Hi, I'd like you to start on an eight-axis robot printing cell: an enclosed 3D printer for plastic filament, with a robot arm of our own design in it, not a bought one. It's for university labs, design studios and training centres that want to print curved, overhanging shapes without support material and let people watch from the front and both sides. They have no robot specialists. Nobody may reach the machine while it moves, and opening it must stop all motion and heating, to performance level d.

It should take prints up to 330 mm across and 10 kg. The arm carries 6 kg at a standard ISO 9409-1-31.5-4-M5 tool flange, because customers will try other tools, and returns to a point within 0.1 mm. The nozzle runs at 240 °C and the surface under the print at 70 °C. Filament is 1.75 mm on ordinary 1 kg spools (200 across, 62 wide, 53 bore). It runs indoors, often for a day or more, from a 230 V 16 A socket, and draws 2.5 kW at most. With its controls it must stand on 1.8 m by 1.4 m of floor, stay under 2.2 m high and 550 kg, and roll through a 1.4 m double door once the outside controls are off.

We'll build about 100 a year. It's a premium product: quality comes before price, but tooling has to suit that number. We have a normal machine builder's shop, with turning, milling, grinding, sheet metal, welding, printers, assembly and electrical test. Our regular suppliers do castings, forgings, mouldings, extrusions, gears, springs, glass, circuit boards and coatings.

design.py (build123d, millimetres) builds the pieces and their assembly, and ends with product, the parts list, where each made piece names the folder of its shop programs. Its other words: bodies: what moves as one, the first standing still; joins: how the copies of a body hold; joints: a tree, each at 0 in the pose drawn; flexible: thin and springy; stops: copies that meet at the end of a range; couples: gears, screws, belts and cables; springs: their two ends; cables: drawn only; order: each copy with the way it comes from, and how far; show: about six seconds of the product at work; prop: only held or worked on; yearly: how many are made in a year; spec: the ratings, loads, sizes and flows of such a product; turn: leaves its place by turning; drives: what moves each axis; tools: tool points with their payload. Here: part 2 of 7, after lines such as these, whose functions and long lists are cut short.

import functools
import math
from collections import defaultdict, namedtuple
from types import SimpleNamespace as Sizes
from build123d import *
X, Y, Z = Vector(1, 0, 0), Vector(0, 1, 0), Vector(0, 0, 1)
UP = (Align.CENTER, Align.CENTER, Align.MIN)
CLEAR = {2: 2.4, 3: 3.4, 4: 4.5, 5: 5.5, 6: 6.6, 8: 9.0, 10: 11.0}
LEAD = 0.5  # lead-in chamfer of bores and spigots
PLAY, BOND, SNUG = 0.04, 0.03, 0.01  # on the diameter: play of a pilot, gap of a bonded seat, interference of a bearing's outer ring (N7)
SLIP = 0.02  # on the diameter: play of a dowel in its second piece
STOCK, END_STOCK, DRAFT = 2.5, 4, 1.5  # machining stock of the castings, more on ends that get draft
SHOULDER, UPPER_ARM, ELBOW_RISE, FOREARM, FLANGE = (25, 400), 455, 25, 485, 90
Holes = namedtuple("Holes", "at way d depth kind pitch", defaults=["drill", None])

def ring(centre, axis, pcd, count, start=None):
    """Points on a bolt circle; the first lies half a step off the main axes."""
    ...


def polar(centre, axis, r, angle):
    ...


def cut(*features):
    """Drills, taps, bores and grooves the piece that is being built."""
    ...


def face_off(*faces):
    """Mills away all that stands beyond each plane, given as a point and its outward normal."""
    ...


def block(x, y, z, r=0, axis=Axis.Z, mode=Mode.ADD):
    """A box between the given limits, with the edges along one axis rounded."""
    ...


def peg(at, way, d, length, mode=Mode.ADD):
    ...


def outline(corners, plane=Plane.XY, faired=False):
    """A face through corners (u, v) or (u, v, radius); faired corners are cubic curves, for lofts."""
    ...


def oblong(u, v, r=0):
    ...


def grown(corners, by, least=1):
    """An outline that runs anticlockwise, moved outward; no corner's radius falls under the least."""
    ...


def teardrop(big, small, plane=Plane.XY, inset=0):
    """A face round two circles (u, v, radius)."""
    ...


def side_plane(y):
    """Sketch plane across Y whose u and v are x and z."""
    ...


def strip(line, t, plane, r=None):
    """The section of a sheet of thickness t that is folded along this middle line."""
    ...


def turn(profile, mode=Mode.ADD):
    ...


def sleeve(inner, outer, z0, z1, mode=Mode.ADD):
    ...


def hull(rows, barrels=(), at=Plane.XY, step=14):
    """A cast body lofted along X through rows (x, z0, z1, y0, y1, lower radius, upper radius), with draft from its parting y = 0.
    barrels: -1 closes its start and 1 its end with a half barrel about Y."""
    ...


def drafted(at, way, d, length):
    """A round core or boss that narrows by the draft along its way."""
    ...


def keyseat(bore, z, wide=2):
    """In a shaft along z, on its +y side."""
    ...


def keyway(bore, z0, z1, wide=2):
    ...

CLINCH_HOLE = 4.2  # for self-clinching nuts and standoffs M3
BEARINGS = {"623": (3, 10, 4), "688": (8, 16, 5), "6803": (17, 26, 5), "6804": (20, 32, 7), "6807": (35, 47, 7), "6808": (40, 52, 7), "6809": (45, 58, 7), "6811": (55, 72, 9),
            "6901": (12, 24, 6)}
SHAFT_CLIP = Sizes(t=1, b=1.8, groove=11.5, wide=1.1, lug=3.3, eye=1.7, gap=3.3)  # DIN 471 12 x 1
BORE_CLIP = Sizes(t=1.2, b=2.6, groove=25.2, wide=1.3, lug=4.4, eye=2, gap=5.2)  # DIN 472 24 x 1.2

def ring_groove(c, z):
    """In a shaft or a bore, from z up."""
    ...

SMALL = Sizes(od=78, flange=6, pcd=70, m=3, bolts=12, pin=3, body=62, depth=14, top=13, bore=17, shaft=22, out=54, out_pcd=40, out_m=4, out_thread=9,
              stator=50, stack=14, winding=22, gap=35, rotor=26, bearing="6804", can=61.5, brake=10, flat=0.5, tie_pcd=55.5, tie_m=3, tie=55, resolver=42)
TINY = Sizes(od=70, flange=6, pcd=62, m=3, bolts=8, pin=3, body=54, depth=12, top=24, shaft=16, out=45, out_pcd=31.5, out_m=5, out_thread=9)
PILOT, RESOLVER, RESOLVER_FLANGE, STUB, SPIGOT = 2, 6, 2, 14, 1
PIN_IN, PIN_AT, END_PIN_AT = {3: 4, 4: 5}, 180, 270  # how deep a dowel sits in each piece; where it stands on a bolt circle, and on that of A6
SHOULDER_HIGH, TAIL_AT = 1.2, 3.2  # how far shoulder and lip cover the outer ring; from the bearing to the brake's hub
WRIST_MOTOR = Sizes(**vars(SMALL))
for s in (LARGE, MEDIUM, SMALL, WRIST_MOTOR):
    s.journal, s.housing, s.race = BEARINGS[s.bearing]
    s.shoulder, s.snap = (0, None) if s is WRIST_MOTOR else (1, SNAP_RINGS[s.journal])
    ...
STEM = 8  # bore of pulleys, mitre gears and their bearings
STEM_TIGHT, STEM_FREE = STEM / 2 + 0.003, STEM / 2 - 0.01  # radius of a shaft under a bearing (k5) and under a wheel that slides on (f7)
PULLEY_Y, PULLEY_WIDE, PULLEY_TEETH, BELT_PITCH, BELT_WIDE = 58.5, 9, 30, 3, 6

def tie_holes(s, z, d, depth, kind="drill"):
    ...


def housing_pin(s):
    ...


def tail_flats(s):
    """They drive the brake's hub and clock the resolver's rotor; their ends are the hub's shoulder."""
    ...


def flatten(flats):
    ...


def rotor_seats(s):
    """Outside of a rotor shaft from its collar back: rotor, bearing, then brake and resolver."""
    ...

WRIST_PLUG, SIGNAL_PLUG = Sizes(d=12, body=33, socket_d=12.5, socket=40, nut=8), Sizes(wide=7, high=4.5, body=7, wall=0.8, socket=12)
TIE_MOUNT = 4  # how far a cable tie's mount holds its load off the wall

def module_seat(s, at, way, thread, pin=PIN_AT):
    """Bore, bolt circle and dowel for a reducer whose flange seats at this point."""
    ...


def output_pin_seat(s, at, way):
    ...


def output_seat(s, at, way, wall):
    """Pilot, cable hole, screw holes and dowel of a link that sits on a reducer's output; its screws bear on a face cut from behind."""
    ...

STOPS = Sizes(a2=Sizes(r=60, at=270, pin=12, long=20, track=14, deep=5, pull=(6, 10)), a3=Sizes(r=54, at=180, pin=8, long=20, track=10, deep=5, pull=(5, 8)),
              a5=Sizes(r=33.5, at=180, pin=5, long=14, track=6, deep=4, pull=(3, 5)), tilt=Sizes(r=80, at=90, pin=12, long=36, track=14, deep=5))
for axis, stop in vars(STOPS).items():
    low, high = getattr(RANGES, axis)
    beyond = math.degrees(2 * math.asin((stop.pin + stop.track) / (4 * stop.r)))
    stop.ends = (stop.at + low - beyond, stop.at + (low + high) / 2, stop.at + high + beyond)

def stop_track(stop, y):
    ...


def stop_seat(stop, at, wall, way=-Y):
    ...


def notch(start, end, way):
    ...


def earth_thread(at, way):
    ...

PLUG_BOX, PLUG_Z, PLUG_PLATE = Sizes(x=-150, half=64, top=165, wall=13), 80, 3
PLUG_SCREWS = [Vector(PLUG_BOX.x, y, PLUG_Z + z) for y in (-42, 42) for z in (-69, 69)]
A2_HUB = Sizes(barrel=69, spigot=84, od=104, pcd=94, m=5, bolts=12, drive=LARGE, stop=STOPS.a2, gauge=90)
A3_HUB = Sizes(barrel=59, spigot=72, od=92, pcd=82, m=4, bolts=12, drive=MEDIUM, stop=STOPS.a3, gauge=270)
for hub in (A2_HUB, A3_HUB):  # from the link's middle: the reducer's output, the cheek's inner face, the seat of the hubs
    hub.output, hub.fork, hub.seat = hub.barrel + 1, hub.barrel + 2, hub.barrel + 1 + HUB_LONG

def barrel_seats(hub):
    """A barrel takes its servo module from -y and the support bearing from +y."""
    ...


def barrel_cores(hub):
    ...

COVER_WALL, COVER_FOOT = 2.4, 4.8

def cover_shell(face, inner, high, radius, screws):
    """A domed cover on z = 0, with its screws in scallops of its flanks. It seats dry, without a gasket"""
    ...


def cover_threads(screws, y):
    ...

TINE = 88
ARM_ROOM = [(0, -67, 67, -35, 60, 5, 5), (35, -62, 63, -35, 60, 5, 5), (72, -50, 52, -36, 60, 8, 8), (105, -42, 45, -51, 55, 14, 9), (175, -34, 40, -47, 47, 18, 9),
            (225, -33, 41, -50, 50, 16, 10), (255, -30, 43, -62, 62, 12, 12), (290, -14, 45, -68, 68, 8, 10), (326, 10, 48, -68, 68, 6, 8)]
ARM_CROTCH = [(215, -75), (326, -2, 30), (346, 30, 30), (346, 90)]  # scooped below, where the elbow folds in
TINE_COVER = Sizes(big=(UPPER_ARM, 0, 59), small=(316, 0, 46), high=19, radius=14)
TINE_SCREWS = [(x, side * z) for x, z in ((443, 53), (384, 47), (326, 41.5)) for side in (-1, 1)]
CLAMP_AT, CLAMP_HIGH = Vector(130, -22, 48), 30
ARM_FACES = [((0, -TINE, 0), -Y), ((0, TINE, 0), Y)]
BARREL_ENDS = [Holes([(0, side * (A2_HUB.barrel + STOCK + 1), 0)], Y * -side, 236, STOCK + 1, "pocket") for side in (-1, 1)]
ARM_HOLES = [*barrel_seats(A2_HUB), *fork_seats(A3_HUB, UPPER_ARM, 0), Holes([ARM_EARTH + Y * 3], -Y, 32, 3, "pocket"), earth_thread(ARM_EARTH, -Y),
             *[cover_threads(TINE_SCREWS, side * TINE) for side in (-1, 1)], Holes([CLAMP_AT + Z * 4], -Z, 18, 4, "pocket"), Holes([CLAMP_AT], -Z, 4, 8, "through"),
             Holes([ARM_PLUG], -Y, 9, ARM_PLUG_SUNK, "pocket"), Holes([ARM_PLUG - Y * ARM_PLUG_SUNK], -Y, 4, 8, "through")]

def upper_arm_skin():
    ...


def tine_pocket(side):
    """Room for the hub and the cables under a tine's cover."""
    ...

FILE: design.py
@functools.cache
def upper_arm_room():
    with BuildPart() as room:
        add(hull(ARM_ROOM, [-1]))
        add(barrel_cores(A2_HUB))
        add([drafted((305, 0, 16), Y * side, 28, TINE + 20) for side in (-1, 1)])  # cable ways to the tines
    return room.part


@functools.cache
def upper_arm_slot():
    with BuildPart() as slot:
        extrude(outline([*ARM_CROTCH, (545, 90), (545, -90), (215, -90)], side_plane(-A3_HUB.fork)), 2 * A3_HUB.fork, dir=Y)
        add([drafted((UPPER_ARM, side * 55, 0), Y * side, A3_HUB.spigot - 2 * STOCK, 50) for side in (-1, 1)])
    return slot.part


def make_upper_arm():
    with BuildPart() as arm:
        add(upper_arm_skin())
        add([upper_arm_slot(), upper_arm_room(), tine_pocket(-1), tine_pocket(1)], mode=Mode.SUBTRACT)
        face_off(*ARM_FACES)
        cut(*BARREL_ENDS)
        cut(*ARM_HOLES)
    return arm.part


def make_tine_cover():
    with BuildPart() as cover:
        c = TINE_COVER
        cover_shell(teardrop(c.big, c.small), teardrop(c.big, c.small, inset=COVER_WALL), c.high, c.radius, TINE_SCREWS)
    return cover.part


# ---------------------------------------------------------------- elbow: x along the forearm, from A3
ELBOW_BACK, ELBOW_NOSE, ELBOW_TOP, A4_NOTCH = -68, 202, 81, (44, 56)
A4_SEAT = ELBOW_NOSE + 1 + PILOT - SMALL.top
ELBOW_ROWS = [(ELBOW_BACK - END_STOCK, -20, 70, -57, 57, 14, 22), (-50, -45, 77, -61.5, 61.5, 7, 22), (-28, -60, 81, -61.5, 61.5, 5, 22), (0, -65, 84, -61.5, 61.5, 5, 22), (30, -59, 84, -61.5, 61.5, 5, 22),
              (62, -43, 84, -61.5, 61.5, 12, 24), (110, -29, 84, -60.5, 60.5, 38, 26), (165, -27, 83, -56, 56, 44, 32), (ELBOW_NOSE + END_STOCK, -27, 79, -53, 53, 45, 42)]
ELBOW_ROOM = [(-58, -22, 62, -28, 48, 8, 14), (-30, -50, 71, -28, 50, 5, 16), (0, -57, 73, -28, 50, 5, 16), (30, -51, 73, -28, 50, 5, 16), (60, -36, 73, -30, 50, 10, 18),
              (90, -25, 73, -50, 51, 26, 20), (130, -20, 73, -51, 51, 34, 24), (A4_SEAT - 11, -20, 72, -47, 47, 38, 30)]
BOX_FEET = [Vector(x, y, ELBOW_TOP) for x in (-10, 120) for y in (-20, 20)]
ELBOW_COVER = Sizes(y=(-46, 46), z=(-8, 62), corner=16, high=14, radius=11)
ELBOW_SCREWS = [(y, z) for y in (-38, 38) for z in (2, 52)]
ELBOW_EARTH, HARNESS_EARTH = Vector(ELBOW_BACK, -29, 27), Vector(ELBOW_BACK, -27, 41)  # under the cover; the second is the wrist harness's
# The wrist's three plugs lie over the motor of A3, behind the cover: where each meets its socket, and how far it reaches to the back and to the front.
# The heavy one is tied by its socket under the roof, which slopes by its draft
PLUG_TIE = Sizes(face=Vector(30, -6.5, 72.8), up=Z.rotate(Axis.X, DRAFT), along=18, mount=12.5, band=2.5)
PLUG_TIE.at = PLUG_TIE.face - PLUG_TIE.up * (WRIST_PLUG.socket_d / 2 + TIE_MOUNT)
ELBOW_PLUGS = {"power": Sizes(piece="Wrist plug", at=PLUG_TIE.at - X * PLUG_TIE.along, back=WRIST_PLUG.body, front=WRIST_PLUG.socket),
               **{axis: Sizes(piece="Signal plug", at=Vector(-15, y, 54), back=SIGNAL_PLUG.body, front=SIGNAL_PLUG.socket) for axis, y in (("A5", -18), ("A6", 5))}}
ELBOW_FACES = [((0, -A3_HUB.barrel, 0), -Y), ((0, A3_HUB.barrel, 0), Y), ((ELBOW_NOSE, 0, 0), X), ((ELBOW_BACK, 0, 0), -X), ((0, 0, ELBOW_TOP), Z)]
ELBOW_HOLES = [*barrel_seats(A3_HUB), Holes([(ELBOW_NOSE, 0, ELBOW_RISE)], -X, SMALL.od + 1, ELBOW_NOSE - A4_SEAT, "pocket"),
               *module_seat(SMALL, (A4_SEAT, 0, ELBOW_RISE), -X, (12, 12, "through")), Holes(BOX_FEET, -Z, 5, 14, "through"),
               Holes([(ELBOW_BACK, y, z) for y, z in ELBOW_SCREWS], X, 3, 6, "tap"), earth_thread(ELBOW_EARTH, X), earth_thread(HARNESS_EARTH, X),
               notch(*[(ELBOW_NOSE, 0, ELBOW_RISE - r) for r in A4_NOTCH], -X), Holes([(70, A3_HUB.barrel, 48)], -Y, 3, 6, "tap"),
               Holes([(x, A3_HUB.barrel, 40) for x in (62, 98)], -Y, 8, 14, "through")]  # threads for extra loads


@functools.cache
def elbow_skin():
    return hull(ELBOW_ROWS, step=11)


@functools.cache
def elbow_room():
    with BuildPart() as room:
        add(hull(ELBOW_ROOM))
        add(barrel_cores(A3_HUB))
        peg((A4_SEAT - 15, 0, ELBOW_RISE), X, SMALL.body - 2 * STOCK, 55)
        peg((ELBOW_BACK - 25, 8, 27), X, 48, 45)  # hand hole
    return room.part


def make_elbow():
    with BuildPart() as elbow:
        add(elbow_skin())
        add(elbow_room(), mode=Mode.SUBTRACT)
        face_off(*ELBOW_FACES)
        cut(*ELBOW_HOLES)
    return elbow.part


def make_elbow_cover():
    with BuildPart() as cover:
        c, w = ELBOW_COVER, COVER_WALL
        cover_shell(outline(oblong(c.y, c.z, c.corner)), outline(oblong((c.y[0] + w, c.y[1] - w), (c.z[0] + w, c.z[1] - w), c.corner - w)), c.high, c.radius, ELBOW_SCREWS)
    return cover.part


# ---------------------------------------------------------------- forearm: x on A4, measured from A3
FOREARM_ROOT, FOREARM_SIDE, WRIST_FORK, WRIST_HALF, FOREARM_WALL = ELBOW_NOSE + 1, 53, 44.5, 42.5, 8
MOTOR_X = {-1: 362, 1: 377}  # the motors of A5 and A6 lie across the forearm
MOTOR_PLATE = Sizes(x=33, z=32, thick=5, screws=(27, 26), slot=1.5)
FOREARM_ROWS = [(FOREARM_ROOT - END_STOCK, -51, 51, -51, 51, 44, 44), (245, -51, 51, -50, 50, 34, 34), (295, -49, 49, -50, 50, 22, 22), (322, -48, 48, -55.5, 55.5, 12, 12),
                (350, -48, 48, -55.5, 55.5, 7, 7), (420, -46, 46, -55.5, 55.5, 5, 5), (FOREARM, -45.5, 45.5, -55.5, 55.5, 4, 4)]
FOREARM_ROOM = [(FOREARM_ROOT + PILOT + FOREARM_WALL + STOCK, -44, 44, -44, 44, 34, 34), (250, -44, 44, -43, 43, 26, 26), (295, -42, 42, -43, 43, 17, 17),
                (325, -41, 41, -45, 45, 12, 12), (385, -39, 39, -45, 45, 12, 12), (400, -35, 35, -45, 45, 11, 11), (411, -22, 22, -45, 45, 8, 8)]
WRIST_CROTCH = [(393, -72), (433, 0, 20), (393, 72)]
FOREARM_HATCH, A5_SPIGOT, A5_HUB = 50, BEARINGS["6808"][1] + BOND, Sizes(od=68, pcd=61, flange=3.5, bolts=8, pin=157.5)
BELT_COVER = Sizes(start={-1: 322, 1: 337}, half=43, corner=12, high=18, radius=8, boss=38, boss_high=23)
BELT_SCREWS = {side: [(x, z * k) for x, z in ((BELT_COVER.start[side] + 22, 38), (407, 38), (455, 38), (FOREARM + 27.5, 27.5)) for k in (-1, 1)] for side in (-1, 1)}
TOOL_SOCKET, HOSE_PAD = Vector(326, FOREARM_SIDE, 0), [Vector(285, y, 51) for y in (-12, 12)]  # the pad has the threads for a hose clamp
EDGE_NOTCHES = [Holes([(x, y, top) for y in (outer, -41)], -Z, 4, deep, "groove") for x, outer, top, deep in ((283, -47, 49, 8.5), (355, -50, 48, 2.5))]  # in the upper edge on the side of A5
FOREARM_EARTH, EARTH_WAY = Vector(436, -FOREARM_SIDE, 0), Vector(403, -FOREARM_SIDE, 0)  # between the strands of the belt
A5_SUPPORT = Holes([(FOREARM, FOREARM_SIDE, 0)], -Y, A5_SPIGOT, 10, "seat")  # bored through with the hub's seat; it has no shoulder, and the ring is bonded
FOREARM_FACES = [((0, -FOREARM_SIDE, 0), -Y), ((0, FOREARM_SIDE, 0), Y), ((FOREARM_ROOT, 0, 0), -X)]


def motor_plate_screws(side):
    return [Vector(MOTOR_X[side] + u * MOTOR_PLATE.screws[0], side * FOREARM_SIDE, v * MOTOR_PLATE.screws[1]) for u in (-1, 1) for v in (-1, 1)]


FOREARM_HOLES = [*output_seat(SMALL, (FOREARM_ROOT, 0, 0), X, FOREARM_WALL),
                 *[f for side in (-1, 1) for f in (Holes([(MOTOR_X[side], side * FOREARM_SIDE, 0)], Y * -side, 65, 10, "pocket"), Holes(motor_plate_screws(side), Y * -side, 4, 12, "through"),
                                                   cover_threads(BELT_SCREWS[side], side * FOREARM_SIDE))],
                 Holes([(FOREARM, -FOREARM_SIDE, 0)], Y, A5_SPIGOT, 10, "seat"), Holes(ring((FOREARM, -FOREARM_SIDE, 0), "Y", A5_HUB.pcd, A5_HUB.bolts, 0), Y, 3, 10, "through"),
                 Holes([polar((FOREARM, -FOREARM_SIDE, 0), "Y", A5_HUB.pcd / 2, A5_HUB.pin)], Y, SMALL.pin, 4.5, "seat"), A5_SUPPORT, stop_seat(STOPS.a5, (FOREARM, FOREARM_SIDE, 0), 9),
                 Holes([(FOREARM + STOPS.a5.r, FOREARM_SIDE, 0)], -Y, SMALL.pin, 10, "seat"), notch(*[(FOREARM_ROOT, 0, -r) for r in A4_NOTCH], X),
                 earth_thread(FOREARM_EARTH, Y)._replace(depth=10, kind="through"), Holes([EARTH_WAY], Y, 8, 9), Holes([TOOL_SOCKET], -Y, 12, 10, "through", 1),  # M12 x 1
                 Holes(HOSE_PAD, -Z, 20, 3.2, "groove"), Holes(HOSE_PAD, -Z, 5, 10, "through"), *EDGE_NOTCHES]


@functools.cache
def forearm_skin():
    return hull(FOREARM_ROWS, [1], step=11)


@functools.cache
def forearm_room():
    with BuildPart() as room:
        add(hull(FOREARM_ROOM, step=9))
        add([drafted((MOTOR_X[side], side * 35, 0), Y * side, 60, 45) for side in (-1, 1)])
        peg((FOREARM_ROOT - 25, 0, 0), X, 25, 45)
        peg((400, 0, 0), X, FOREARM_HATCH, 45)  # the driver's way to the screws of A4
        extrude(outline([*WRIST_CROTCH, (555, 72), (555, -72)], side_plane(-WRIST_FORK)), 2 * WRIST_FORK, dir=Y)
        add([drafted((FOREARM, side * 40, 0), Y * side, A5_SPIGOT - 4.5, 35) for side in (-1, 1)])
    return room.part


def make_forearm():
    with BuildPart() as forearm:
        add(forearm_skin())
        add(forearm_room(), mode=Mode.SUBTRACT)
        face_off(*FOREARM_FACES)
        cut(*FOREARM_HOLES)
    return forearm.part


def make_belt_cover(side):
    with BuildPart() as cover:
        c = BELT_COVER
        faces = [outline([(c.start[side] + w, w - c.half, c.corner - w), (FOREARM + c.half - w, w - c.half, c.half - w), (FOREARM + c.half - w, c.half - w, c.half - w),
                          (c.start[side] + w, c.half - w, c.corner - w)]) for w in (0, COVER_WALL)]
        cover_shell(*faces, c.high, c.radius, BELT_SCREWS[side])
        if side > 0:  # the round cap on A5
            cap = drafted((FOREARM, 0, c.high - 1), Z, c.boss, c.boss_high + 1)
            add(cap.fillet(2, cap.faces().sort_by(Axis.Z)[-1].edges()))
            peg((FOREARM, 0, c.high - 4), Z, c.boss - 7, c.boss_high + 4 - COVER_WALL, Mode.SUBTRACT)
            cut(Holes([polar((FOREARM, 0, c.high + 17), "Z", c.boss / 2, 230)], polar((0, 0, 0), "Z", 1, 50), 3, 5))
    return cover.part


def motor_plate_holes():
    return [Holes([(0, 0, -PILOT)], Z, BEARINGS["688"][1] - SNUG, BEARINGS["688"][2], "seat"), Holes([(0, 0, 3)], Z, 13, MOTOR_PLATE.thick - 3),
            tie_holes(SMALL, 0, 3, MOTOR_PLATE.thick, "through")]


def make_motor_plate():
    """Front shield of a wrist motor; its slots tension the belt."""
    p = MOTOR_PLATE
    with BuildPart() as plate:
        block((-p.x, p.x), (-p.z, p.z), (0, p.thick), 5)
        peg((0, 0, 0), -Z, SMALL.stator, PILOT)
        with BuildSketch():
            with GridLocations(2 * p.screws[0], 2 * p.screws[1], 2, 2):
                SlotCenterToCenter(2 * p.slot, CLEAR[4])
        extrude(amount=p.thick, mode=Mode.SUBTRACT)
        cut(*motor_plate_holes())
    return plate.part


def wrist_shaft_profile():
    seats, tip = rotor_seats(WRIST_MOTOR), PULLEY_Y + PULLEY_WIDE - FOREARM_SIDE
    return [(0, tip), (STEM_FREE, tip, LEAD), (STEM_FREE, 4.5), (STEM_TIGHT, 3.5), (STEM_TIGHT, -PILOT), (5, -PILOT), (5, -3), *seats, (0, seats[-1][1])]


WRIST_SHAFT_KEY = keyseat(STEM, PULLEY_Y + PULLEY_WIDE / 2 - FOREARM_SIDE)


def make_wrist_motor_shaft():
    with BuildPart() as shaft:
        turn(wrist_shaft_profile())
        flatten(tail_flats(WRIST_MOTOR))
        cut(WRIST_SHAFT_KEY)
    return shaft.part


PULLEY_R = PULLEY_TEETH * BELT_PITCH / (2 * math.pi)


def set_screw_thread(r, bore, z):
    return Holes([(r, 0, z)], -X, 3, r - bore / 2 + 1, "through")


PULLEY_THREAD = set_screw_thread(PULLEY_R, STEM, PULLEY_WIDE / 2)


def make_pulley():
    with BuildPart() as pulley:
        with BuildSketch():
            Circle(PULLEY_R - 0.38)
            with PolarLocations(PULLEY_R - 0.6, PULLEY_TEETH, 90):
                Circle(1.05, mode=Mode.SUBTRACT)
        extrude(amount=PULLEY_WIDE)
        for z in (0, PULLEY_WIDE - 1):
            peg((0, 0, z), Z, 2 * PULLEY_R + 3.5, 1)
        Hole(STEM / 2)
        keyway(STEM, 0, PULLEY_WIDE)
        cut(PULLEY_THREAD)
    return pulley.part


def make_belt(span):
    with BuildPart() as belt:
        with BuildSketch():
            SlotCenterToCenter(span, 2 * PULLEY_R + 1.6)
            SlotCenterToCenter(span, 2 * PULLEY_R - 0.76, mode=Mode.SUBTRACT)
            r, steps = PULLEY_R - 0.6, round(span / BELT_PITCH)
            turns = [math.radians(90 - 360 * k / PULLEY_TEETH) for k in range(PULLEY_TEETH // 2)]
            half = [(k * BELT_PITCH - span / 2, r) for k in range(steps)] + [(span / 2 + r * math.cos(a), r * math.sin(a)) for a in turns]
            with Locations(*half, *[(-x, -y) for x, y in half]):
                Circle(0.9)
        extrude(amount=BELT_WIDE / 2, both=True)
    return belt.part


# The shaft of A5 and its wave generator run in two bearings, one on each side of the reducer. The fixed one, in the hub, is next to the pulley
# and takes the belt's pull and the thrust; the floating one stands in the reducer's back
A5_HUB_TOP, A5_FIXED, A5_FLOATING = FOREARM_SIDE - WRIST_HALF - 1 + A5_HUB.flange, "6901", "6803"
A5_RACE = (A5_HUB_TOP - 1.5 - BEARINGS[A5_FIXED][2], A5_HUB_TOP - 1.5)  # the fixed bearing's faces, from the reducer's output


def a5_hub_profile():
    wall, nose, od = A5_HUB_TOP - A5_HUB.flange, (SMALL.recess - PLAY) / 2, BEARINGS[A5_FIXED][1]
    seat, ledge = (od - SNUG) / 2, od / 2 - SHOULDER_HIGH
    return [(seat, -1.8, LEAD), (nose, -1.8, 0.3), (nose, 0), ((A5_SPIGOT - PLAY) / 2, 0, LEAD), ((A5_SPIGOT - PLAY) / 2, wall), (A5_HUB.od / 2, wall, 0.3),
            (A5_HUB.od / 2, A5_HUB_TOP, 0.3), (ledge, A5_HUB_TOP, 0.3), (ledge, A5_RACE[1]), (seat, A5_RACE[1])]


# No screw of its flange stands under a strand of the belt.
A5_HUB_HOLES = [Holes(ring((0, 0, A5_HUB_TOP), "Z", A5_HUB.pcd, A5_HUB.bolts, 0), -Z, CLEAR[3], A5_HUB.flange), Holes(ring((0, 0, A5_HUB_TOP), "Z", SMALL.out_pcd, SMALL.bolts), -Z, 7.5, 4.5, "pocket"),
                Holes(ring((0, 0, A5_HUB_TOP), "Z", SMALL.out_pcd, SMALL.bolts), -Z, CLEAR[4], A5_HUB_TOP),
                Holes([polar((0, 0, A5_HUB_TOP), "Z", A5_HUB.pcd / 2, A5_HUB.pin)], -Z, SMALL.pin + SLIP, A5_HUB.flange + 0.5, "seat"), output_pin_seat(SMALL, (0, 0, 0), Z)]


def make_a5_hub():
    with BuildPart() as hub:
        turn(a5_hub_profile())
        ring_groove(BORE_CLIP, A5_RACE[0] - BORE_CLIP.wide)
        cut(*A5_HUB_HOLES)
    return hub.part


def make_bend_input():
    """Wave generator of A5. Its shaft is keyed in once the wrist stands in the fork; a screw from behind draws it onto the shaft's foot, which sets its depth."""
    with BuildPart() as wave:
        s, bore, (journal, _, wide) = SMALL, A5_SHAFT.d / 2, BEARINGS[A5_FLOATING]
        hole, seat, back, shoulder = CLEAR[A5_SHAFT.m] / 2, journal / 2 + 0.005, -s.depth, wide - s.depth
        turn([(hole, back), (seat, back, LEAD), (seat, shoulder), (journal / 2 + 1.25, shoulder), (journal / 2 + 1.25, shoulder + 0.5), (s.shaft / 2, shoulder + 0.5),
              (s.shaft / 2, s.top - 3, LEAD), (bore, s.top - 3, LEAD), (bore, A5_SHAFT.foot), (hole, A5_SHAFT.foot)])
        keyway(A5_SHAFT.d, A5_SHAFT.foot, s.top, 4)
    return wave.part


def a5_shaft_profile():
    """From its foot: the wave generator's seat, the collar, the bearing's journal and the pulley's stem."""
    r, collar, journal = (A5_SHAFT.d - SLIP) / 2, A5_SHAFT.collar / 2, BEARINGS[A5_FIXED][0] / 2 + 0.005
    low, high, shoulder = SMALL.top - 2.5, SMALL.top + A5_RACE[0], PULLEY_Y + A5_SEAT
    return [(0, A5_SHAFT.foot), (r, A5_SHAFT.foot, LEAD), (r, low), (collar, low), (collar, high), (journal, high), (journal, shoulder, 0.3), (STEM_FREE, shoulder),
            (STEM_FREE, shoulder + PULLEY_WIDE, LEAD), (0, shoulder + PULLEY_WIDE)]


def a5_shaft_keys():
    return [keyseat(A5_SHAFT.d, A5_SHAFT.key, 4), keyseat(STEM, PULLEY_Y + A5_SEAT + PULLEY_WIDE / 2)]


def make_a5_shaft():
    with BuildPart() as shaft:
        turn(a5_shaft_profile())
        ring_groove(SHAFT_CLIP, SMALL.top + A5_RACE[1])
        cut(*a5_shaft_keys(), Holes([(0, 0, A5_SHAFT.foot)], Z, A5_SHAFT.m, A5_SHAFT.thread, "tap"))
    return shaft.part


def make_flange_input():
    """Wave generator of A6, on a shaft that ends in a stem for the mitre gear."""
    with BuildPart() as shaft:
        s, shoulder, tip = TINY, MITRE.back - A6_SEAT, 11 - A6_SEAT
        turn([(0, 1), (s.shaft / 2, 1), (s.shaft / 2, -s.depth), (6, -s.depth), (6, shoulder), (STEM_FREE, shoulder), (STEM_FREE, tip, LEAD), (0, tip)])
        cut(keyseat(STEM, MITRE.key - A6_SEAT))
    return shaft.part


# ---------------------------------------------------------------- wrist: x from the wrist's centre to the flange
A5_SEAT, A6_SEAT = SMALL.top - WRIST_HALF - 1, FLANGE - TINY.top
WRIST_ROWS = [(0, -43.5, 43.5, -45, 45, 3, 3), (22, -43.5, 43.5, -45, 45, 6, 6), (45, -43, 43, -44.5, 44.5, 24, 24), (A6_SEAT + END_STOCK, -41.5, 41.5, -41.5, 41.5, 38, 38)]
CARRIER, A5_SHAFT = Sizes(spigot=28, inner=24, pcd=34), Sizes(d=12, foot=-7, key=2, collar=14.5, m=4, thread=11)
WRIST_FACES = [((0, -WRIST_HALF, 0), -Y), ((0, WRIST_HALF, 0), Y), ((A6_SEAT, 0, 0), X)]
WRIST_HOLES = [Holes([(0, -WRIST_HALF, 0)], Y, SMALL.od + 0.6, WRIST_HALF + A5_SEAT, "pocket"), *module_seat(SMALL, (0, A5_SEAT, 0), Y, (SMALL.depth + 1, 7, "tap")),
               *module_seat(TINY, (A6_SEAT, 0, 0), -X, (TINY.depth + 1, 7, "tap"), END_PIN_AT), Holes([(0, WRIST_HALF, 0)], -Y, CARRIER.spigot, 11, "seat"),
               Holes(ring((0, WRIST_HALF, 0), "Y", CARRIER.pcd, 4), -Y, 3, 11, "through"), stop_track(STOPS.a5, WRIST_HALF), Holes([(STOPS.a5.r, WRIST_HALF, 0)], -Y, SMALL.pin, 5, "seat")]
WRIST_MARK = [Holes([(52, 35.5, 35.5)], -(Y + Z).normalized(), 3, 4, "dimple")]
MITRE = Sizes(module=1.25, teeth=20, face=5.5, back=22, key=16, backlash=0.12)
MITRE_THREAD = set_screw_thread(8, STEM, MITRE.back - 3.5)


@functools.cache
def wrist_skin():
    return hull(WRIST_ROWS, [-1], step=8)


@functools.cache
def wrist_room():
    with BuildPart() as room:
        add([drafted((0, 0, 0), -Y, SMALL.body - 2 * STOCK + 1, 65), drafted((0, 0, 0), Y, SMALL.body - 2 * STOCK + 1, 32), drafted((0, 30, 0), Y, CARRIER.spigot - 2 * STOCK, 35)])
        peg((10, 0, 0), X, 44, 40)
        peg((42, 0, 0), X, TINY.body - 2 * STOCK, 48)
    return room.part


def make_wrist():
    with BuildPart() as wrist:
        add(wrist_skin())
        add(wrist_room(), mode=Mode.SUBTRACT)
        face_off(*WRIST_FACES)
        cut(*WRIST_HOLES, *WRIST_MARK)
    return wrist.part


def carrier_profile():
    seat, wide, journal = (BEARINGS["688"][1] - SNUG) / 2, BEARINGS["688"][2], BEARINGS["6808"][0] / 2 + 0.005
    low, top = CARRIER.inner, FOREARM_SIDE
    return [(seat, low, 0.3), ((CARRIER.spigot - PLAY) / 2, low, LEAD), ((CARRIER.spigot - PLAY) / 2, WRIST_HALF), (journal, WRIST_HALF, 0.3), (journal, top, 0.3),
            (seat, top, 0.3), (seat, top - wide), (seat - 1, top - wide), (seat - 1, low + wide), (seat, low + wide)]


CARRIER_HOLES = [Holes(ring((0, 0, FOREARM_SIDE), "Z", CARRIER.pcd, 4), -Z, CLEAR[3], FOREARM_SIDE - WRIST_HALF)]


def make_gear_carrier():
    """Carries the cross shaft, and is the wrist's journal in the second tine."""
    with BuildPart() as carrier:
        turn(carrier_profile())
        cut(*CARRIER_HOLES)
    return carrier.part


def cross_shaft_profile():
    r, wide, tip = STEM_TIGHT, BEARINGS["688"][2], PULLEY_Y + PULLEY_WIDE
    return [(0, 11), (STEM_FREE, 11, LEAD), (STEM_FREE, MITRE.back + 0.5), (r, CARRIER.inner - 0.5), (r, CARRIER.inner + wide), (5, CARRIER.inner + wide), (5, FOREARM_SIDE - wide),
            (r, FOREARM_SIDE - wide), (r, FOREARM_SIDE + 1), (STEM_FREE, FOREARM_SIDE + 2), (STEM_FREE, tip, LEAD), (0, tip)]


CROSS_SHAFT_KEYS = [keyseat(STEM, z) for z in (MITRE.key, PULLEY_Y + PULLEY_WIDE / 2)]


def make_cross_shaft():
    with BuildPart() as shaft:
        turn(cross_shaft_profile())
        cut(*CROSS_SHAFT_KEYS)
    return shaft.part


def make_mitre_gear():
    """Straight bevel gear of 45 degrees; the cone's apex is the origin."""
    g = MITRE
    cone = g.module * g.teeth / math.sqrt(2)
    along, out = Vector(1, 0, 1).normalized(), Vector(1, 0, -1).normalized()
    toe, base = 1 - g.face / cone, cone * math.cos(math.radians(20))

    def half_gap(h):
        involute = lambda r: math.tan(math.acos(min(1, base / r))) - math.acos(min(1, base / r))
        return (cone + h) * ((math.pi * g.module / 2 + g.backlash) / (2 * cone) + involute(cone + h) - involute(cone))

    tip, root = along * cone + out * g.module, along * cone - out * 1.6 * g.module
    heights = [g.module * k for k in (-1.25, -0.7, -0.35, 0, 0.35, 0.7, 1.2)]
    flank = [along * cone + out * h + Y * half_gap(h) for h in heights]
    gap = flank + [Vector(p.X, -p.Y, p.Z) for p in flank[::-1]]
    with BuildPart() as gear:
        bore = STEM / 2
        turn([(bore, root.Z * toe), (root.X * toe, root.Z * toe), (tip.X * toe, tip.Z * toe), (tip.X, tip.Z), (root.X, root.Z), (8, root.Z), (8, g.back), (bore, g.back)])
        with PolarLocations(0, g.teeth):
            add(Solid.make_loft([Wire.make_polygon([p * k for p in gap]) for k in (toe - 0.1, 1.1)], ruled=True), mode=Mode.SUBTRACT)
        keyway(STEM, 0, g.back)
        cut(MITRE_THREAD)
    return gear.part


END_RING = Sizes(od=80, top=15, screws=10)
# The reducer's dowel clocks the ring too, and the mouth of its hole takes the gauge pin of A6.
END_RING_HOLES = [Holes(ring((0, 0, END_RING.top), "Z", TINY.pcd, TINY.bolts), -Z, 6, END_RING.top - END_RING.screws, "pocket"), Holes(ring((0, 0, END_RING.top), "Z", TINY.pcd, TINY.bolts), -Z, CLEAR[3], END_RING.top - TINY.flange),
                  Holes([housing_pin(TINY) + Z * END_RING.top], -Z, TINY.pin + SLIP, END_RING.top - TINY.flange + 0.5, "seat")]


def end_ring_profile():
    return [(TINY.od / 2 + 0.1, 0.3, 0.3), (END_RING.od / 2, 0.3, 0.3), (END_RING.od / 2, END_RING.top, 2), (TINY.body / 2 + 0.1, END_RING.top, 0.3), (TINY.body / 2 + 0.1, TINY.flange), (TINY.od / 2 + 0.1, TINY.flange)]


def make_end_ring():
    with BuildPart() as part:
        turn(end_ring_profile())
        cut(*END_RING_HOLES)
    return part.part


BOARD_THICK, RESOLVER_BOARD = 1.6, Sizes(u=98, v=80, corner=3, z=PLUG_Z - 18, lift=17)
RESOLVER_BOARD.holes = [(u * 45, v * 36) for u in (-1, 1) for v in (-1, 1)]
RESOLVER_BOARD.sockets, RESOLVER_BOARD.supply = [(u, v) for v in (-36, 36) for u in (-26, 0, 26)], -43
POWER_PLUG = Sizes(at=Vector(PLUG_BOX.x - PLUG_PLATE, 0, PLUG_Z + 43), flange=(93, 43, 4), holes=(83, 32), cut=(60, 35), body=(73, 43), long=100, tail=12)  # size 10B
DATA_PLUG, BASE_EARTH = Vector(PLUG_BOX.x - PLUG_PLATE, 0, PLUG_Z - 20), Vector(PLUG_BOX.x - PLUG_PLATE, 40, PLUG_Z + 37)
POWER_PLUG_THREADS = Holes([POWER_PLUG.at + Vector(0, u * POWER_PLUG.holes[0], v * POWER_PLUG.holes[1]) / 2 for u in (-1, 1) for v in (-1, 1)], X, 4, PLUG_PLATE, "through")


def make_plug_plate():
    with BuildPart() as plate:
        block((PLUG_BOX.x - PLUG_PLATE, PLUG_BOX.x), (-56, 56), (PLUG_Z - 76, PLUG_Z + 76), 8, Axis.X)
        with Locations(Plane(POWER_PLUG.at, x_dir=Y, z_dir=X)):
            Box(*POWER_PLUG.cut, PLUG_PLATE, align=UP, mode=Mode.SUBTRACT)
        cut(Holes(PLUG_SCREWS, -X, CLEAR[4], PLUG_PLATE), Holes([DATA_PLUG], X, 20.5, PLUG_PLATE), Holes([BASE_EARTH], X, 4, PLUG_PLATE), POWER_PLUG_THREADS,
            Holes([(PLUG_BOX.x, u, RESOLVER_BOARD.z + v) for u, v in RESOLVER_BOARD.holes], -X, CLINCH_HOLE, PLUG_PLATE))
    return plate.part

def make_power_connector():
    """Housing, insert, hood with its gland, and the locking levers."""
    p = POWER_PLUG
    spans = lambda size, less=0: [(less - n / 2, n / 2 - less) for n in size[:2]]
    with BuildPart() as connector:
        block(*spans(p.flange), (0, p.flange[2]), 4)
        block(*spans(p.cut, 1), (-p.tail, 0), 2)
        block(*spans(p.body), (0, 74), 6)
        fillet(connector.faces().sort_by(Axis.Z)[-1].edges(), 5)
        peg((0, 0, 74), Z, 30, p.long - 74)
        for side in (-1, 1):
            block((-30, 30), sorted((side * p.body[1] / 2, side * (p.body[1] / 2 + 4))), (14, 36), 4, Axis.Y)
        cut(Holes([(u * p.holes[0] / 2, v * p.holes[1] / 2, 0) for u in (-1, 1) for v in (-1, 1)], Z, CLEAR[4], p.flange[2]))
    return connector.part


def make_board(board):
    with BuildPart() as part:
        block((-board.u / 2, board.u / 2), (-board.v / 2, board.v / 2), (0, BOARD_THICK), board.corner)
        cut(Holes([(u, v, 0) for u, v in board.holes], Z, 3.2, BOARD_THICK))
    return part.part


def make_connector(d, thread, long, wide):
    """A panel socket with its plug; the thread points to -z."""
    with BuildPart() as socket:
        turn([(d * 0.3, -thread), (d / 2, -thread, 0.6), (d / 2, 0), (wide / 2, 0), (wide / 2, 3), (wide * 0.4, 3), (wide * 0.4, long * 0.35), (wide * 0.47, long * 0.35),
              (wide * 0.47, long * 0.7, 1), (wide * 0.36, long * 0.7), (wide * 0.33, long, 1), (d * 0.3, long)])
        peg((0, 0, -thread), Z, 0.7 * d, thread)  # insert with the contacts
    return socket.part


def make_nut(d, flats, thick):
    with BuildPart() as nut:
        with BuildSketch():
            RegularPolygon(flats / 2, 6, major_radius=False)
            Circle(d / 2, mode=Mode.SUBTRACT)
        extrude(amount=thick)
    return nut.part


def make_cable_gland():
    """M16, closed on a cable of 7."""
    with BuildPart() as part:
        turn([(3.5, -8), (8, -8), (8, 0), (7.6, 0), (7.6, 5.5), (10.6, 5.5), (10.6, 19), (7.6, 25), (3.5, 25)])
        with BuildSketch():
            RegularPolygon(9.5, 6, major_radius=False)
            Circle(5, mode=Mode.SUBTRACT)
        extrude(amount=3.5)
    return part.part


CONDUIT, KNEE = 26, 16


def make_conduit_fitting(elbow=False):
    with BuildPart() as fitting:
        turn([(7.5, -10), (10, -10, 0.6), (10, 0), (15, 0), (15, 4), (7.5, 4)])
        if elbow:
            knee, spout = Z * KNEE, (X + Z).normalized()
            peg((0, 0, 3), Z, 24, KNEE + 1)
            peg(knee - spout * 4, spout, 30, KNEE + 16)
            peg((0, 0, -10), Z, 15, KNEE + 12, Mode.SUBTRACT)
            peg(knee - spout, spout, 14, KNEE + 2, Mode.SUBTRACT)
            peg(knee + spout * KNEE, spout, CONDUIT, 12, Mode.SUBTRACT)
        else:
            turn([(7.5, 4), (14, 4), (15.5, 10), (15.5, 30, 1), (CONDUIT / 2, 30), (CONDUIT / 2, 14), (7.5, 14)])
    return fitting.part


def make_conduit_clamp():
    with BuildPart() as clamp:
        peg((0, 0, 0), Z, 14, CLAMP_HIGH - 13)
        peg((-6, 0, CLAMP_HIGH), X, CONDUIT + 7, 12)
        peg((-8, 0, CLAMP_HIGH), X, CONDUIT + 1, 16, Mode.SUBTRACT)
        cut(Holes([(0, 0, 0)], Z, CLEAR[4], 4), Holes([(0, 0, 4)], Z, 8, 50))
    return clamp.part


# ---------------------------------------------------------------- feeder box, in the elbow's coordinates
BOX = Sizes(x=(-75, 175), half=118, floor=106, rim=190, top=206, t=1.5, seam=0.5)
BOX_FLOOR = BOX.floor + BOX.t
SPOOL = Sizes(d=200, wide=62, bore=53, cheek=3, wound=184, at=Vector(35, -5, 136))  # in the box
STEPPER = Sizes(side=42.3, body=25, gearbox=36, long=49, pcd=30, pilot=20, shaft=6, tip=21, back=31)  # NEMA 17
FEED_AT, FILAMENT = Vector(136, 86, BOX_FLOOR + STEPPER.long), Vector(0, 6.5, 15.5)
OUTLET, INLET = Vector(BOX.x[1], FEED_AT.Y + FILAMENT.Y, FEED_AT.Z + FILAMENT.Z), Vector(6, 92, BOX.floor)
CATCH_X, HINGE_AT, CATCH_AT = (-38, 131), Vector(50, -BOX.half - 3, BOX.rim + BOX.seam / 2), Vector(0, BOX.half + 6, 166)
FEED_BOARD = Sizes(u=112, v=56, corner=0, at=Vector(-44, 0, BOX_FLOOR), lift=4.5, holes=[(u * 52, v * 24) for u in (-1, 1) for v in (-1, 1)])
STEPPER_SCREWS = ring((FEED_AT.X, FEED_AT.Y, BOX.floor), "Z", STEPPER.back * math.sqrt(2), 4)
HINGE_SCREWS, CATCH_SCREWS = [Vector(x, 3, -8) for x in (-80, 0, 80)], [Vector(x, -6, 17.5) for x in (-12.5, 12.5)]
BOX_STANDOFFS = [Holes([FEED_BOARD.at + Vector(-v, u, 0) for u, v in FEED_BOARD.holes], -Z, CLINCH_HOLE, BOX.t)]
BOX_NUTS = [Holes([HINGE_AT + p for p in HINGE_SCREWS], Y, CLINCH_HOLE, BOX.t), Holes([CATCH_AT + X * x + p for x in CATCH_X for p in CATCH_SCREWS], -Y, CLINCH_HOLE, BOX.t)]


def tray(base, rim):
    """Four walls folded from one sheet whose outer face lies at z = base."""
    t, way = BOX.t, math.copysign(1, rim - base)
    (x0, x1), h, mid = BOX.x, BOX.half, base + way * t / 2
    extrude(strip([(t / 2 - h, rim), (t / 2 - h, mid), (h - t / 2, mid), (h - t / 2, rim)], t, Plane.YZ.offset(x0 + 2 * t)), x1 - x0 - 4 * t, dir=X)
    extrude(strip([(x0 + t / 2, rim), (x0 + t / 2, mid), (x1 - t / 2, mid), (x1 - t / 2, rim)], t, side_plane(2 * t - h)), 2 * h - 4 * t, dir=Y)
    high = sorted((base + way * (2 * t + 2), rim))
    for y in (-h, h - t):
        block((x0, x1), (y, y + t), high)
    for x in (x0, x1 - t):
        block((x, x + t), (t + 0.4 - h, h - t - 0.4), high)


def make_feeder_box():
    with BuildPart() as box:
        tray(BOX.floor, BOX.rim)
        cut(Holes([(p.X, p.Y, BOX.floor) for p in (*BOX_FEET, SPOOL.at)], Z, CLEAR[5], BOX.t), Holes(STEPPER_SCREWS, Z, CLEAR[3], BOX.t),
            Holes([OUTLET], -X, 20.5, BOX.t), Holes([INLET], Z, 20.5, BOX.t), *BOX_STANDOFFS, *BOX_NUTS)
    return box.part


def make_feeder_lid():
    with BuildPart() as lid:
        tray(BOX.top, BOX.rim + BOX.seam)
    return lid.part


def make_hinge_leaf(up):
    """Half of a piano hinge; its pin lies along x."""
    with BuildPart() as leaf:
        block((-100, 100), (2, 3), sorted((up * 2.7, up * 12)))
        for x in range(-100 + 20 * (up > 0), 100, 40):
            peg((x + 0.1, 0, 0), X, 5, 19.8)
            block((x + 0.1, x + 19.9), (1.5, 3), sorted((up * 0.5, up * 3)))
        if up < 0:
            peg((-100, 0, 0), X, 2, 200)
            cut(Holes(HINGE_SCREWS, -Y, CLEAR[3], 1))
        else:
            peg((-100, 0, 0), X, 2.1, 200, Mode.SUBTRACT)
    return leaf.part


def make_catch_base():
    with BuildPart() as base:
        block((-16, 16), (-6, -5), (-10, 21), 3, Axis.Y)
        for x in (-11.5, 9.5):
            block((x, x + 2), (-5, 3), (-4, 14))
        block((-9.5, 9.5), (-5, -3), (-10, -4))
        peg((-11.5, 0, 0), X, 2, 23)
        cut(Holes(CATCH_SCREWS, Y, CLEAR[3], 1))
    return base.part


def make_catch_lever():
    with BuildPart() as lever:
        block((-9.3, 9.3), (0, 2), (-6, 33))
        block((-9.3, 9.3), (-5, 2), (31, 33))
        peg((-9.3, 0, 0), X, 5, 18.6)
        peg((-9.3, 0, 0), X, 2, 18.6, Mode.SUBTRACT)
        block((-5, 5), (0, 2), (16, 27), 2, Axis.Y, Mode.SUBTRACT)
    return lever.part


def make_catch_keeper():
    with BuildPart() as keeper:
        block((-13, 13), (-6, -5), (25.5, 36), 2, Axis.Y)
        block((-8, 8), (-5, -1), (27, 31))
    return keeper.part


def make_spool():
    with BuildPart() as spool:
        s = SPOOL
        turn([(s.bore / 2, 0), (s.d / 2, 0), (s.d / 2, s.cheek), (45, s.cheek), (45, s.wide - s.cheek), (s.d / 2, s.wide - s.cheek), (s.d / 2, s.wide), (s.bore / 2, s.wide)])
    return spool.part


def make_wound_filament():
    with BuildPart() as coil:
        sleeve(90, SPOOL.wound, SPOOL.cheek, SPOOL.wide - SPOOL.cheek)
    return coil.part


AXLE_SHOULDER, AXLE_CAP = SPOOL.at.Z - BOX_FLOOR, 2
AXLE_TOP = AXLE_SHOULDER + SPOOL.wide + 0.5
AXLE_THREADS = [Holes([(0, 0, 0)], Z, 5, 12, "tap"), Holes([(0, 0, AXLE_TOP)], -Z, 5, 12, "tap")]


def axle_profile():
    r = SPOOL.bore / 2 - 0.25
    return [(0, 0), (29, 0, LEAD), (29, AXLE_SHOULDER, LEAD), (r, AXLE_SHOULDER), (r, AXLE_TOP, 1), (0, AXLE_TOP)]


def make_spool_axle():
    with BuildPart() as axle:
        turn(axle_profile())
        cut(*AXLE_THREADS)
    return axle.part


def stepper_threads():
    return [Holes(ring((0, 0, 0), "Z", STEPPER.pcd, 4), -Z, 3, 7, "through"), Holes(ring((0, 0, -STEPPER.long), "Z", STEPPER.back * math.sqrt(2), 4), Z, 3, 6, "through")]


def make_stepper():
    with BuildPart() as motor:
        h = STEPPER.side / 2
        block((-h, h), (-h, h), (-STEPPER.long, STEPPER.body - STEPPER.long), 4)
        peg((0, 0, 0), -Z, STEPPER.gearbox, STEPPER.long - STEPPER.body)
        peg((0, 0, 0), Z, STEPPER.pilot - PLAY, PILOT)
        cut(Holes([(0, 0, PILOT)], -Z, STEPPER.shaft + 0.1, 16), *stepper_threads())
    return motor.part


WHEEL_THREAD = set_screw_thread(7, STEPPER.shaft, 10.5)


def make_feed_wheel():
    """Hobbed drive wheel. The filament stands 0.35 proud of its groove, so that the idler presses it on the teeth."""
    with BuildPart() as wheel:
        bore, z = STEPPER.shaft / 2, FILAMENT.Z
        turn([(bore, 7), (7, 7), (7, z - 1.3), (5.6, z - 0.5), (5.6, z + 0.5), (7, z + 1.3), (7, STEPPER.tip), (bore, STEPPER.tip)])
        cut(WHEEL_THREAD)
    return wheel.part


FEEDER = Sizes(x=(-21, 22), y=(-18, 29), plate=5, lug=15, pivot=Vector(-15, 13, 5), idler=Vector(0, 12, 13.5), lever=8, spring=Vector(7, 15.5, 9.5), spring_long=10)
FEEDER_HOLES = [Holes([(0, 0, FEEDER.plate)], -Z, STEPPER.pilot, FEEDER.plate, "seat"), Holes(ring((0, 0, FEEDER.plate), "Z", STEPPER.pcd, 4), -Z, 3, FEEDER.plate, "sink"),
                Holes([FEEDER.pivot + Vector(-2, 3)], -Z, 3, FEEDER.plate, "through")]
FEEDER.pivot = FEEDER_HOLES[-1].at[0]
FEEDER_SIDE_HOLES = [Holes([(FEEDER.x[1], FILAMENT.Y, FILAMENT.Z)], -X, 6, FEEDER.x[1] - FEEDER.lug, "through"), Holes([(FEEDER.spring.X, FEEDER.y[1], FEEDER.spring.Z)], -Y, 6, 7, "through")]
LEVER_HOLES = [Holes([FEEDER.pivot + Z * FEEDER.lever], -Z, 4.1, FEEDER.lever), Holes([FEEDER.idler - Z * 0.5], -Z, 3, FEEDER.lever, "through"), Holes([FEEDER.spring + Y * 2], -Y, 5.2, 2, "dimple")]


def make_feeder_body():
    with BuildPart() as body:
        block(FEEDER.x, FEEDER.y, (0, FEEDER.plate), 2)
        block((FEEDER.lug, FEEDER.x[1]), (FILAMENT.Y - 6, FILAMENT.Y + 6), (0, FILAMENT.Z + 5.5))  # outlet
        block((FEEDER.spring.X - 6, FEEDER.spring.X + 6), (FEEDER.y[1] - 7, FEEDER.y[1]), (0, FEEDER.spring.Z + 5.5))  # takes the spring and its screw
        cut(*FEEDER_HOLES, *FEEDER_SIDE_HOLES)
    return body.part


def make_idler_lever():
    """A thumb on its tail lifts the idler, to thread the filament."""
    with BuildPart() as lever:
        corners = [(-41, 1, 2), (-20, 10.5, 3), (-8, 8, 3), (12, 8, 2), (12, FEEDER.spring.Y + 2, 1), (-8, FEEDER.spring.Y + 2, 3), (-12, 21, 2), (-21, 21, 3), (-44, 7, 2)]
        extrude(outline(corners, Plane.XY.offset(FEEDER.plate)), FEEDER.lever, dir=Z)
        cut(*LEVER_HOLES)
    return lever.part


def make_shoulder_screw():
    with BuildPart() as screw:
        turn([(0, -4.5), (1.5, -4.5, 0.3), (1.5, 0), (2, 0), (2, FEEDER.lever + 0.2), (3.5, FEEDER.lever + 0.2), (3.5, FEEDER.lever + 3, 0.3), (0, FEEDER.lever + 3)])
        with BuildSketch(Plane.XY.offset(FEEDER.lever + 3)):
            RegularPolygon(1, 6, major_radius=False)
        extrude(amount=-2, mode=Mode.SUBTRACT)
    return screw.part


def make_set_screw(m, length):
    with BuildPart() as screw:
        turn([(0, -length), (m / 2, -length, 0.2), (m / 2, 0, 0.2), (0, 0)])
        with BuildSketch():
            RegularPolygon(m / 4, 6, major_radius=False)
        extrude(amount=-m / 2.5, mode=Mode.SUBTRACT)
    return screw.part


def make_push_in_fitting():
    """The liner passes right through it."""
    with BuildPart() as fitting:
        turn([(2.05, -4), (3, -4, 0.4), (3, 0), (4.5, 0), (4.5, 11), (4, 11), (4, 13), (2, 13), (2, 5), (2.05, 5)])
        with BuildSketch():
            RegularPolygon(5, 6, major_radius=False)
            Circle(3, mode=Mode.SUBTRACT)
        extrude(amount=5)
    return fitting.part


# ---------------------------------------------------------------- print head: x out of the flange's middle, z up
BRACKET = Sizes(t=4, half=23, top=26, low=-83.5, reach=44, gland=Vector(28, 0, 26))
NOZZLE, BLOCK_TOP, BLOCK_HIGH, NECK = Vector(29, -8, -143), -124, 12, 3
SINK = Sizes(at=Vector(NOZZLE.X, NOZZLE.Y, BRACKET.low + BRACKET.t), d=27, high=30.5, flange=5, stem=12, pcd=20)  # stands on the bracket's foot
SINK.low = BLOCK_TOP + NECK - SINK.at.Z
HOOD = Sizes(x=(BRACKET.t, 70), top=-36, seam=-84, bottom=-128, crown=6, crown_in=10, blend=5, wall=2, grille=Vector(70, 10, -65), grille_d=24, lobe=45, cable=Vector(29, 22, -36),
             pip=Vector(28, 57, -79))
HOOD.rim = [(BRACKET.t, -37, 16), (56, -37, 6), (70, -25, 6), (70, 45, 6), (56, 57, 6), (BRACKET.t, 57, 16)]
HOOD.mouth = [(8, -32, 7), (53, -32, 4), (58, -27, 4), (58, 17, 4), (45, 33, 4), (8, 33, 7)]
# The fan draws only from the grille, through a closed box, and blows through the fins and out of the left wall.
# The blower has a room of its own with slots in the back, and a duct to the spout beside the nozzle
HEAD_FAN, BLOWER_AT, PARTITION = Sizes(side=30, deep=10, holes=24, at=Vector(55, NOZZLE.Y, -64)), Vector(37, 55, -69), 31
DUCT = Sizes(x=(23, 39), wall=[(40, HOOD.seam), (56, HOOD.seam), (32.5, HOOD.bottom), (14, -138.5), (10.5, -132), (21, -126), (40, -89.5)],
             air=[(46, HOOD.seam), (54, HOOD.seam), (30.5, -127), (12, -137.5), (10, -134.5), (22.5, -127.5)])
FLANGE_SCREWS, HOOD_SCREWS = ring((BRACKET.t, 0, 0), "X", TINY.out_pcd, 4), [Vector(0, y, -44) for y in (-14, 14)]
SHROUD_SCREWS = [Vector(x, y, HOOD.seam) for x, y in ((13, 48), (58, 46), (59, -27))]
SINK_SCREWS, FAN_SCREWS = ring(SINK.at - Z * BRACKET.t, "Z", SINK.pcd, 2, 0), ring(HEAD_FAN.at, "X", HEAD_FAN.holes * math.sqrt(2), 2, 45)
SINK_SCREW_HOLES = Holes(SINK_SCREWS, Z, CLEAR[3], BRACKET.t)
BRACKET_FITS = [Holes([(0, 0, 0)], X, 20, BRACKET.t, "seat"), Holes([(0, 0, TINY.out_pcd / 2)], X, 5 + SLIP, BRACKET.t, "seat"),
                Holes([polar((0, 0, 0), "X", TINY.pcd / 2, END_PIN_AT)], X, TINY.pin + SLIP, BRACKET.t, "seat")]  # the last for the gauge pin of A6


def make_head_bracket():
    with BuildPart() as bracket:
        b, m = BRACKET, BRACKET.t / 2
        extrude(strip([(b.reach, b.top + m), (m, b.top + m), (m, b.low + m), (b.reach, b.low + m)], b.t, side_plane(-b.half), 5), 2 * b.half, dir=Y)
        cut(Holes(FLANGE_SCREWS, -X, CLEAR[5], b.t), Holes(HOOD_SCREWS, X, CLEAR[3], b.t), Holes([b.gland], Z, 20.5, b.t), SINK_SCREW_HOLES,
            Holes([SINK.at], -Z, SINK.stem + 0.3, b.t), *BRACKET_FITS)
    return bracket.part


CENTRING_PROFILE = [(7, -5.5), (10 - BOND / 2, -5.5, LEAD), (10 - BOND / 2, BRACKET.t, 0.3), (7, BRACKET.t)]


def make_centring_bush():
    with BuildPart() as bush:
        turn(CENTRING_PROFILE)
    return bush.part


SINK_PROFILE = [(0, SINK.low), (SINK.stem / 2, SINK.low, 0.3), (SINK.stem / 2, 0), (SINK.d / 2, 0, 0.3), (SINK.d / 2, SINK.high, 0.3), (0, SINK.high)]
FINS = Sizes(root=11, gap=1.5, neck=[SINK.flange + 1.5 * k for k in range(3)], at=[SINK.flange + 6 + 3 * k for k in range(6)])
SINK_BORES = [Holes([(0, 0, SINK.high)], -Z, 6, 6, "tap"), Holes([(0, 0, SINK.low)], Z, 6, 15, "tap"), Holes([(0, 0, SINK.high)], -Z, 4.1, SINK.high - SINK.low)]
SINK_THREADS = [Holes(ring((0, 0, 0), "Z", SINK.pcd, 2, 0), Z, 3, SINK.flange, "through")]


def make_heat_sink():
    with BuildPart() as sink:
        turn(SINK_PROFILE)
        for z in FINS.neck + FINS.at:
            sleeve(FINS.root, 30, z, z + FINS.gap, Mode.SUBTRACT)
        cut(*SINK_BORES, *SINK_THREADS)
    return sink.part


def make_heat_break():
    with BuildPart() as tube:
        turn([(1, -6), (3, -6, 0.4), (3, 0), (1.5, 0), (1.5, NECK), (3, NECK), (3, NECK + 14, 0.4), (2.05, NECK + 14), (2.05, NECK + 3), (1, NECK + 3)])
    return tube.part


BLOCK_X, CARTRIDGES = (-10.5, 20), {"Cartridge heater": (8.5, 6), "Thermistor": (-7, 3), "Thermal fuse": (15.5, 4)}  # x and diameter
BLOCK_HOLES = [Holes([(0, 0, 0)], -Z, 6, BLOCK_HIGH, "through"), *[Holes([(x, -10, -BLOCK_HIGH / 2)], Y, d + 0.1, 20) for x, d in CARTRIDGES.values()],
               *[Holes([(x, 0, -BLOCK_HIGH)], Z, 3, (BLOCK_HIGH + 1.5 - d) / 2, "through") for x, d in CARTRIDGES.values()]]


def make_heater_block():
    with BuildPart() as part:
        block(BLOCK_X, (-10, 10), (-BLOCK_HIGH, 0))
        cut(*BLOCK_HOLES)
    return part.part


def make_nozzle():
    """Its hexagon stays off the block, so that its end seals on the heat break."""
    with BuildPart() as nozzle:
        tip = NOZZLE.Z - BLOCK_TOP + BLOCK_HIGH
        with BuildSketch(Plane.XY.offset(-0.5)):
            RegularPolygon(3.5, 6, major_radius=False)
        extrude(amount=-3)
        turn([(0, tip), (0.5, tip), (3, -3.5), (3, 6, 0.4), (0, 6)])
        turn([(0, tip), (0.2, tip), (0.2, tip + 1), (1, tip + 2.5), (1, 6), (0, 6)], Mode.SUBTRACT)
    return nozzle.part


def ruled(*sections):
    return Solid.make_loft([outline(corners, Plane.XY.offset(z)).outer_wire() for corners, z in sections], ruled=True)


def make_head_cover():
    h, w, fan = HOOD, HOOD.wall, HEAD_FAN

    def hood(inset):
        rim = grown(h.rim, -inset)
        crown = [(rim[0][0] if x < NOZZLE.X else x, y, r) for x, y, r in grown(h.rim, -h.crown_in - inset / 2, 4)]  # its back stays flat, against the bracket
        solid = ruled((rim, h.seam), (rim, h.top - h.crown - inset / 2), (crown, h.top - inset))
        return solid.fillet(h.blend - inset, solid.faces().sort_by(Axis.Z)[-1].edges())

    with BuildPart() as intake:
        y, z = (fan.at.Y - fan.side / 2 + 0.5, h.grille.Y + h.grille_d / 2 + 1.5), (fan.at.Z - fan.side / 2 + 1, fan.at.Z + fan.side / 2 - 1)
        block((fan.at.X, h.x[1]), (y[0] - w, y[1] + w), (z[0] - w, z[1] + w))
        block((fan.at.X + w, h.x[1]), y, z, mode=Mode.SUBTRACT)
        peg(fan.at, X, fan.side - 3, w, Mode.SUBTRACT)
        for p in FAN_SCREWS:
            peg(p, X, 6, 9)
    with BuildPart() as cover:
        add(hood(0))
        bosses = [*[Solid.make_cylinder(4.5, 50, Plane(p)) for p in SHROUD_SCREWS], *[Solid.make_box(12, 9, 20, Plane(p + Vector(h.x[0], -4.5, -4.5))) for p in HOOD_SCREWS]]
        add(hood(w).cut(*bosses, intake.part, Solid.make_box(h.x[1], w, 50, Plane((0, PARTITION, h.seam)))), mode=Mode.SUBTRACT)
        peg(h.grille, -X, h.lobe, w)  # dips below the seam
        peg(h.pip - Y, Y, 5, 2.5)
        block((0, 12), (-BRACKET.half - 0.5, BRACKET.half + 0.5), (h.seam, HOOD_SCREWS[0].Z - 4.5), mode=Mode.SUBTRACT)  # passes over the heat sink
        for k in range(6):
            block((21 + 5 * k, 24 + 5 * k), (-40, -34), (-78, -52), mode=Mode.SUBTRACT)  # outlet of the fan
            block((0, 8), (PARTITION + 3, 46), (-80 + 5 * k, -77 + 5 * k), mode=Mode.SUBTRACT)  # inlet of the blower
        with BuildSketch(Plane.YZ.offset(h.x[1])):  # grille with a four-pointed star
            with Locations((h.grille.Y, h.grille.Z)):
                Circle(h.grille_d / 2)
                Polygon(*[(r * math.cos(k * math.pi / 4), r * math.sin(k * math.pi / 4)) for k, r in enumerate([17, 5] * 4)], align=None, mode=Mode.SUBTRACT)
        extrude(amount=-w, mode=Mode.SUBTRACT)
        cut(Holes([(NOZZLE.X, NOZZLE.Y, h.top)], -Z, 12, w), Holes([h.cable], -Z, 14, w), Holes([(h.cable.X, PARTITION, -62)], Y, 5, w),
            Holes([p + X * h.x[0] for p in HOOD_SCREWS], X, 2.3, 10), Holes(SHROUD_SCREWS, Z, 2.3, 11), Holes(FAN_SCREWS, X, 2.3, 7))
    return cover.part
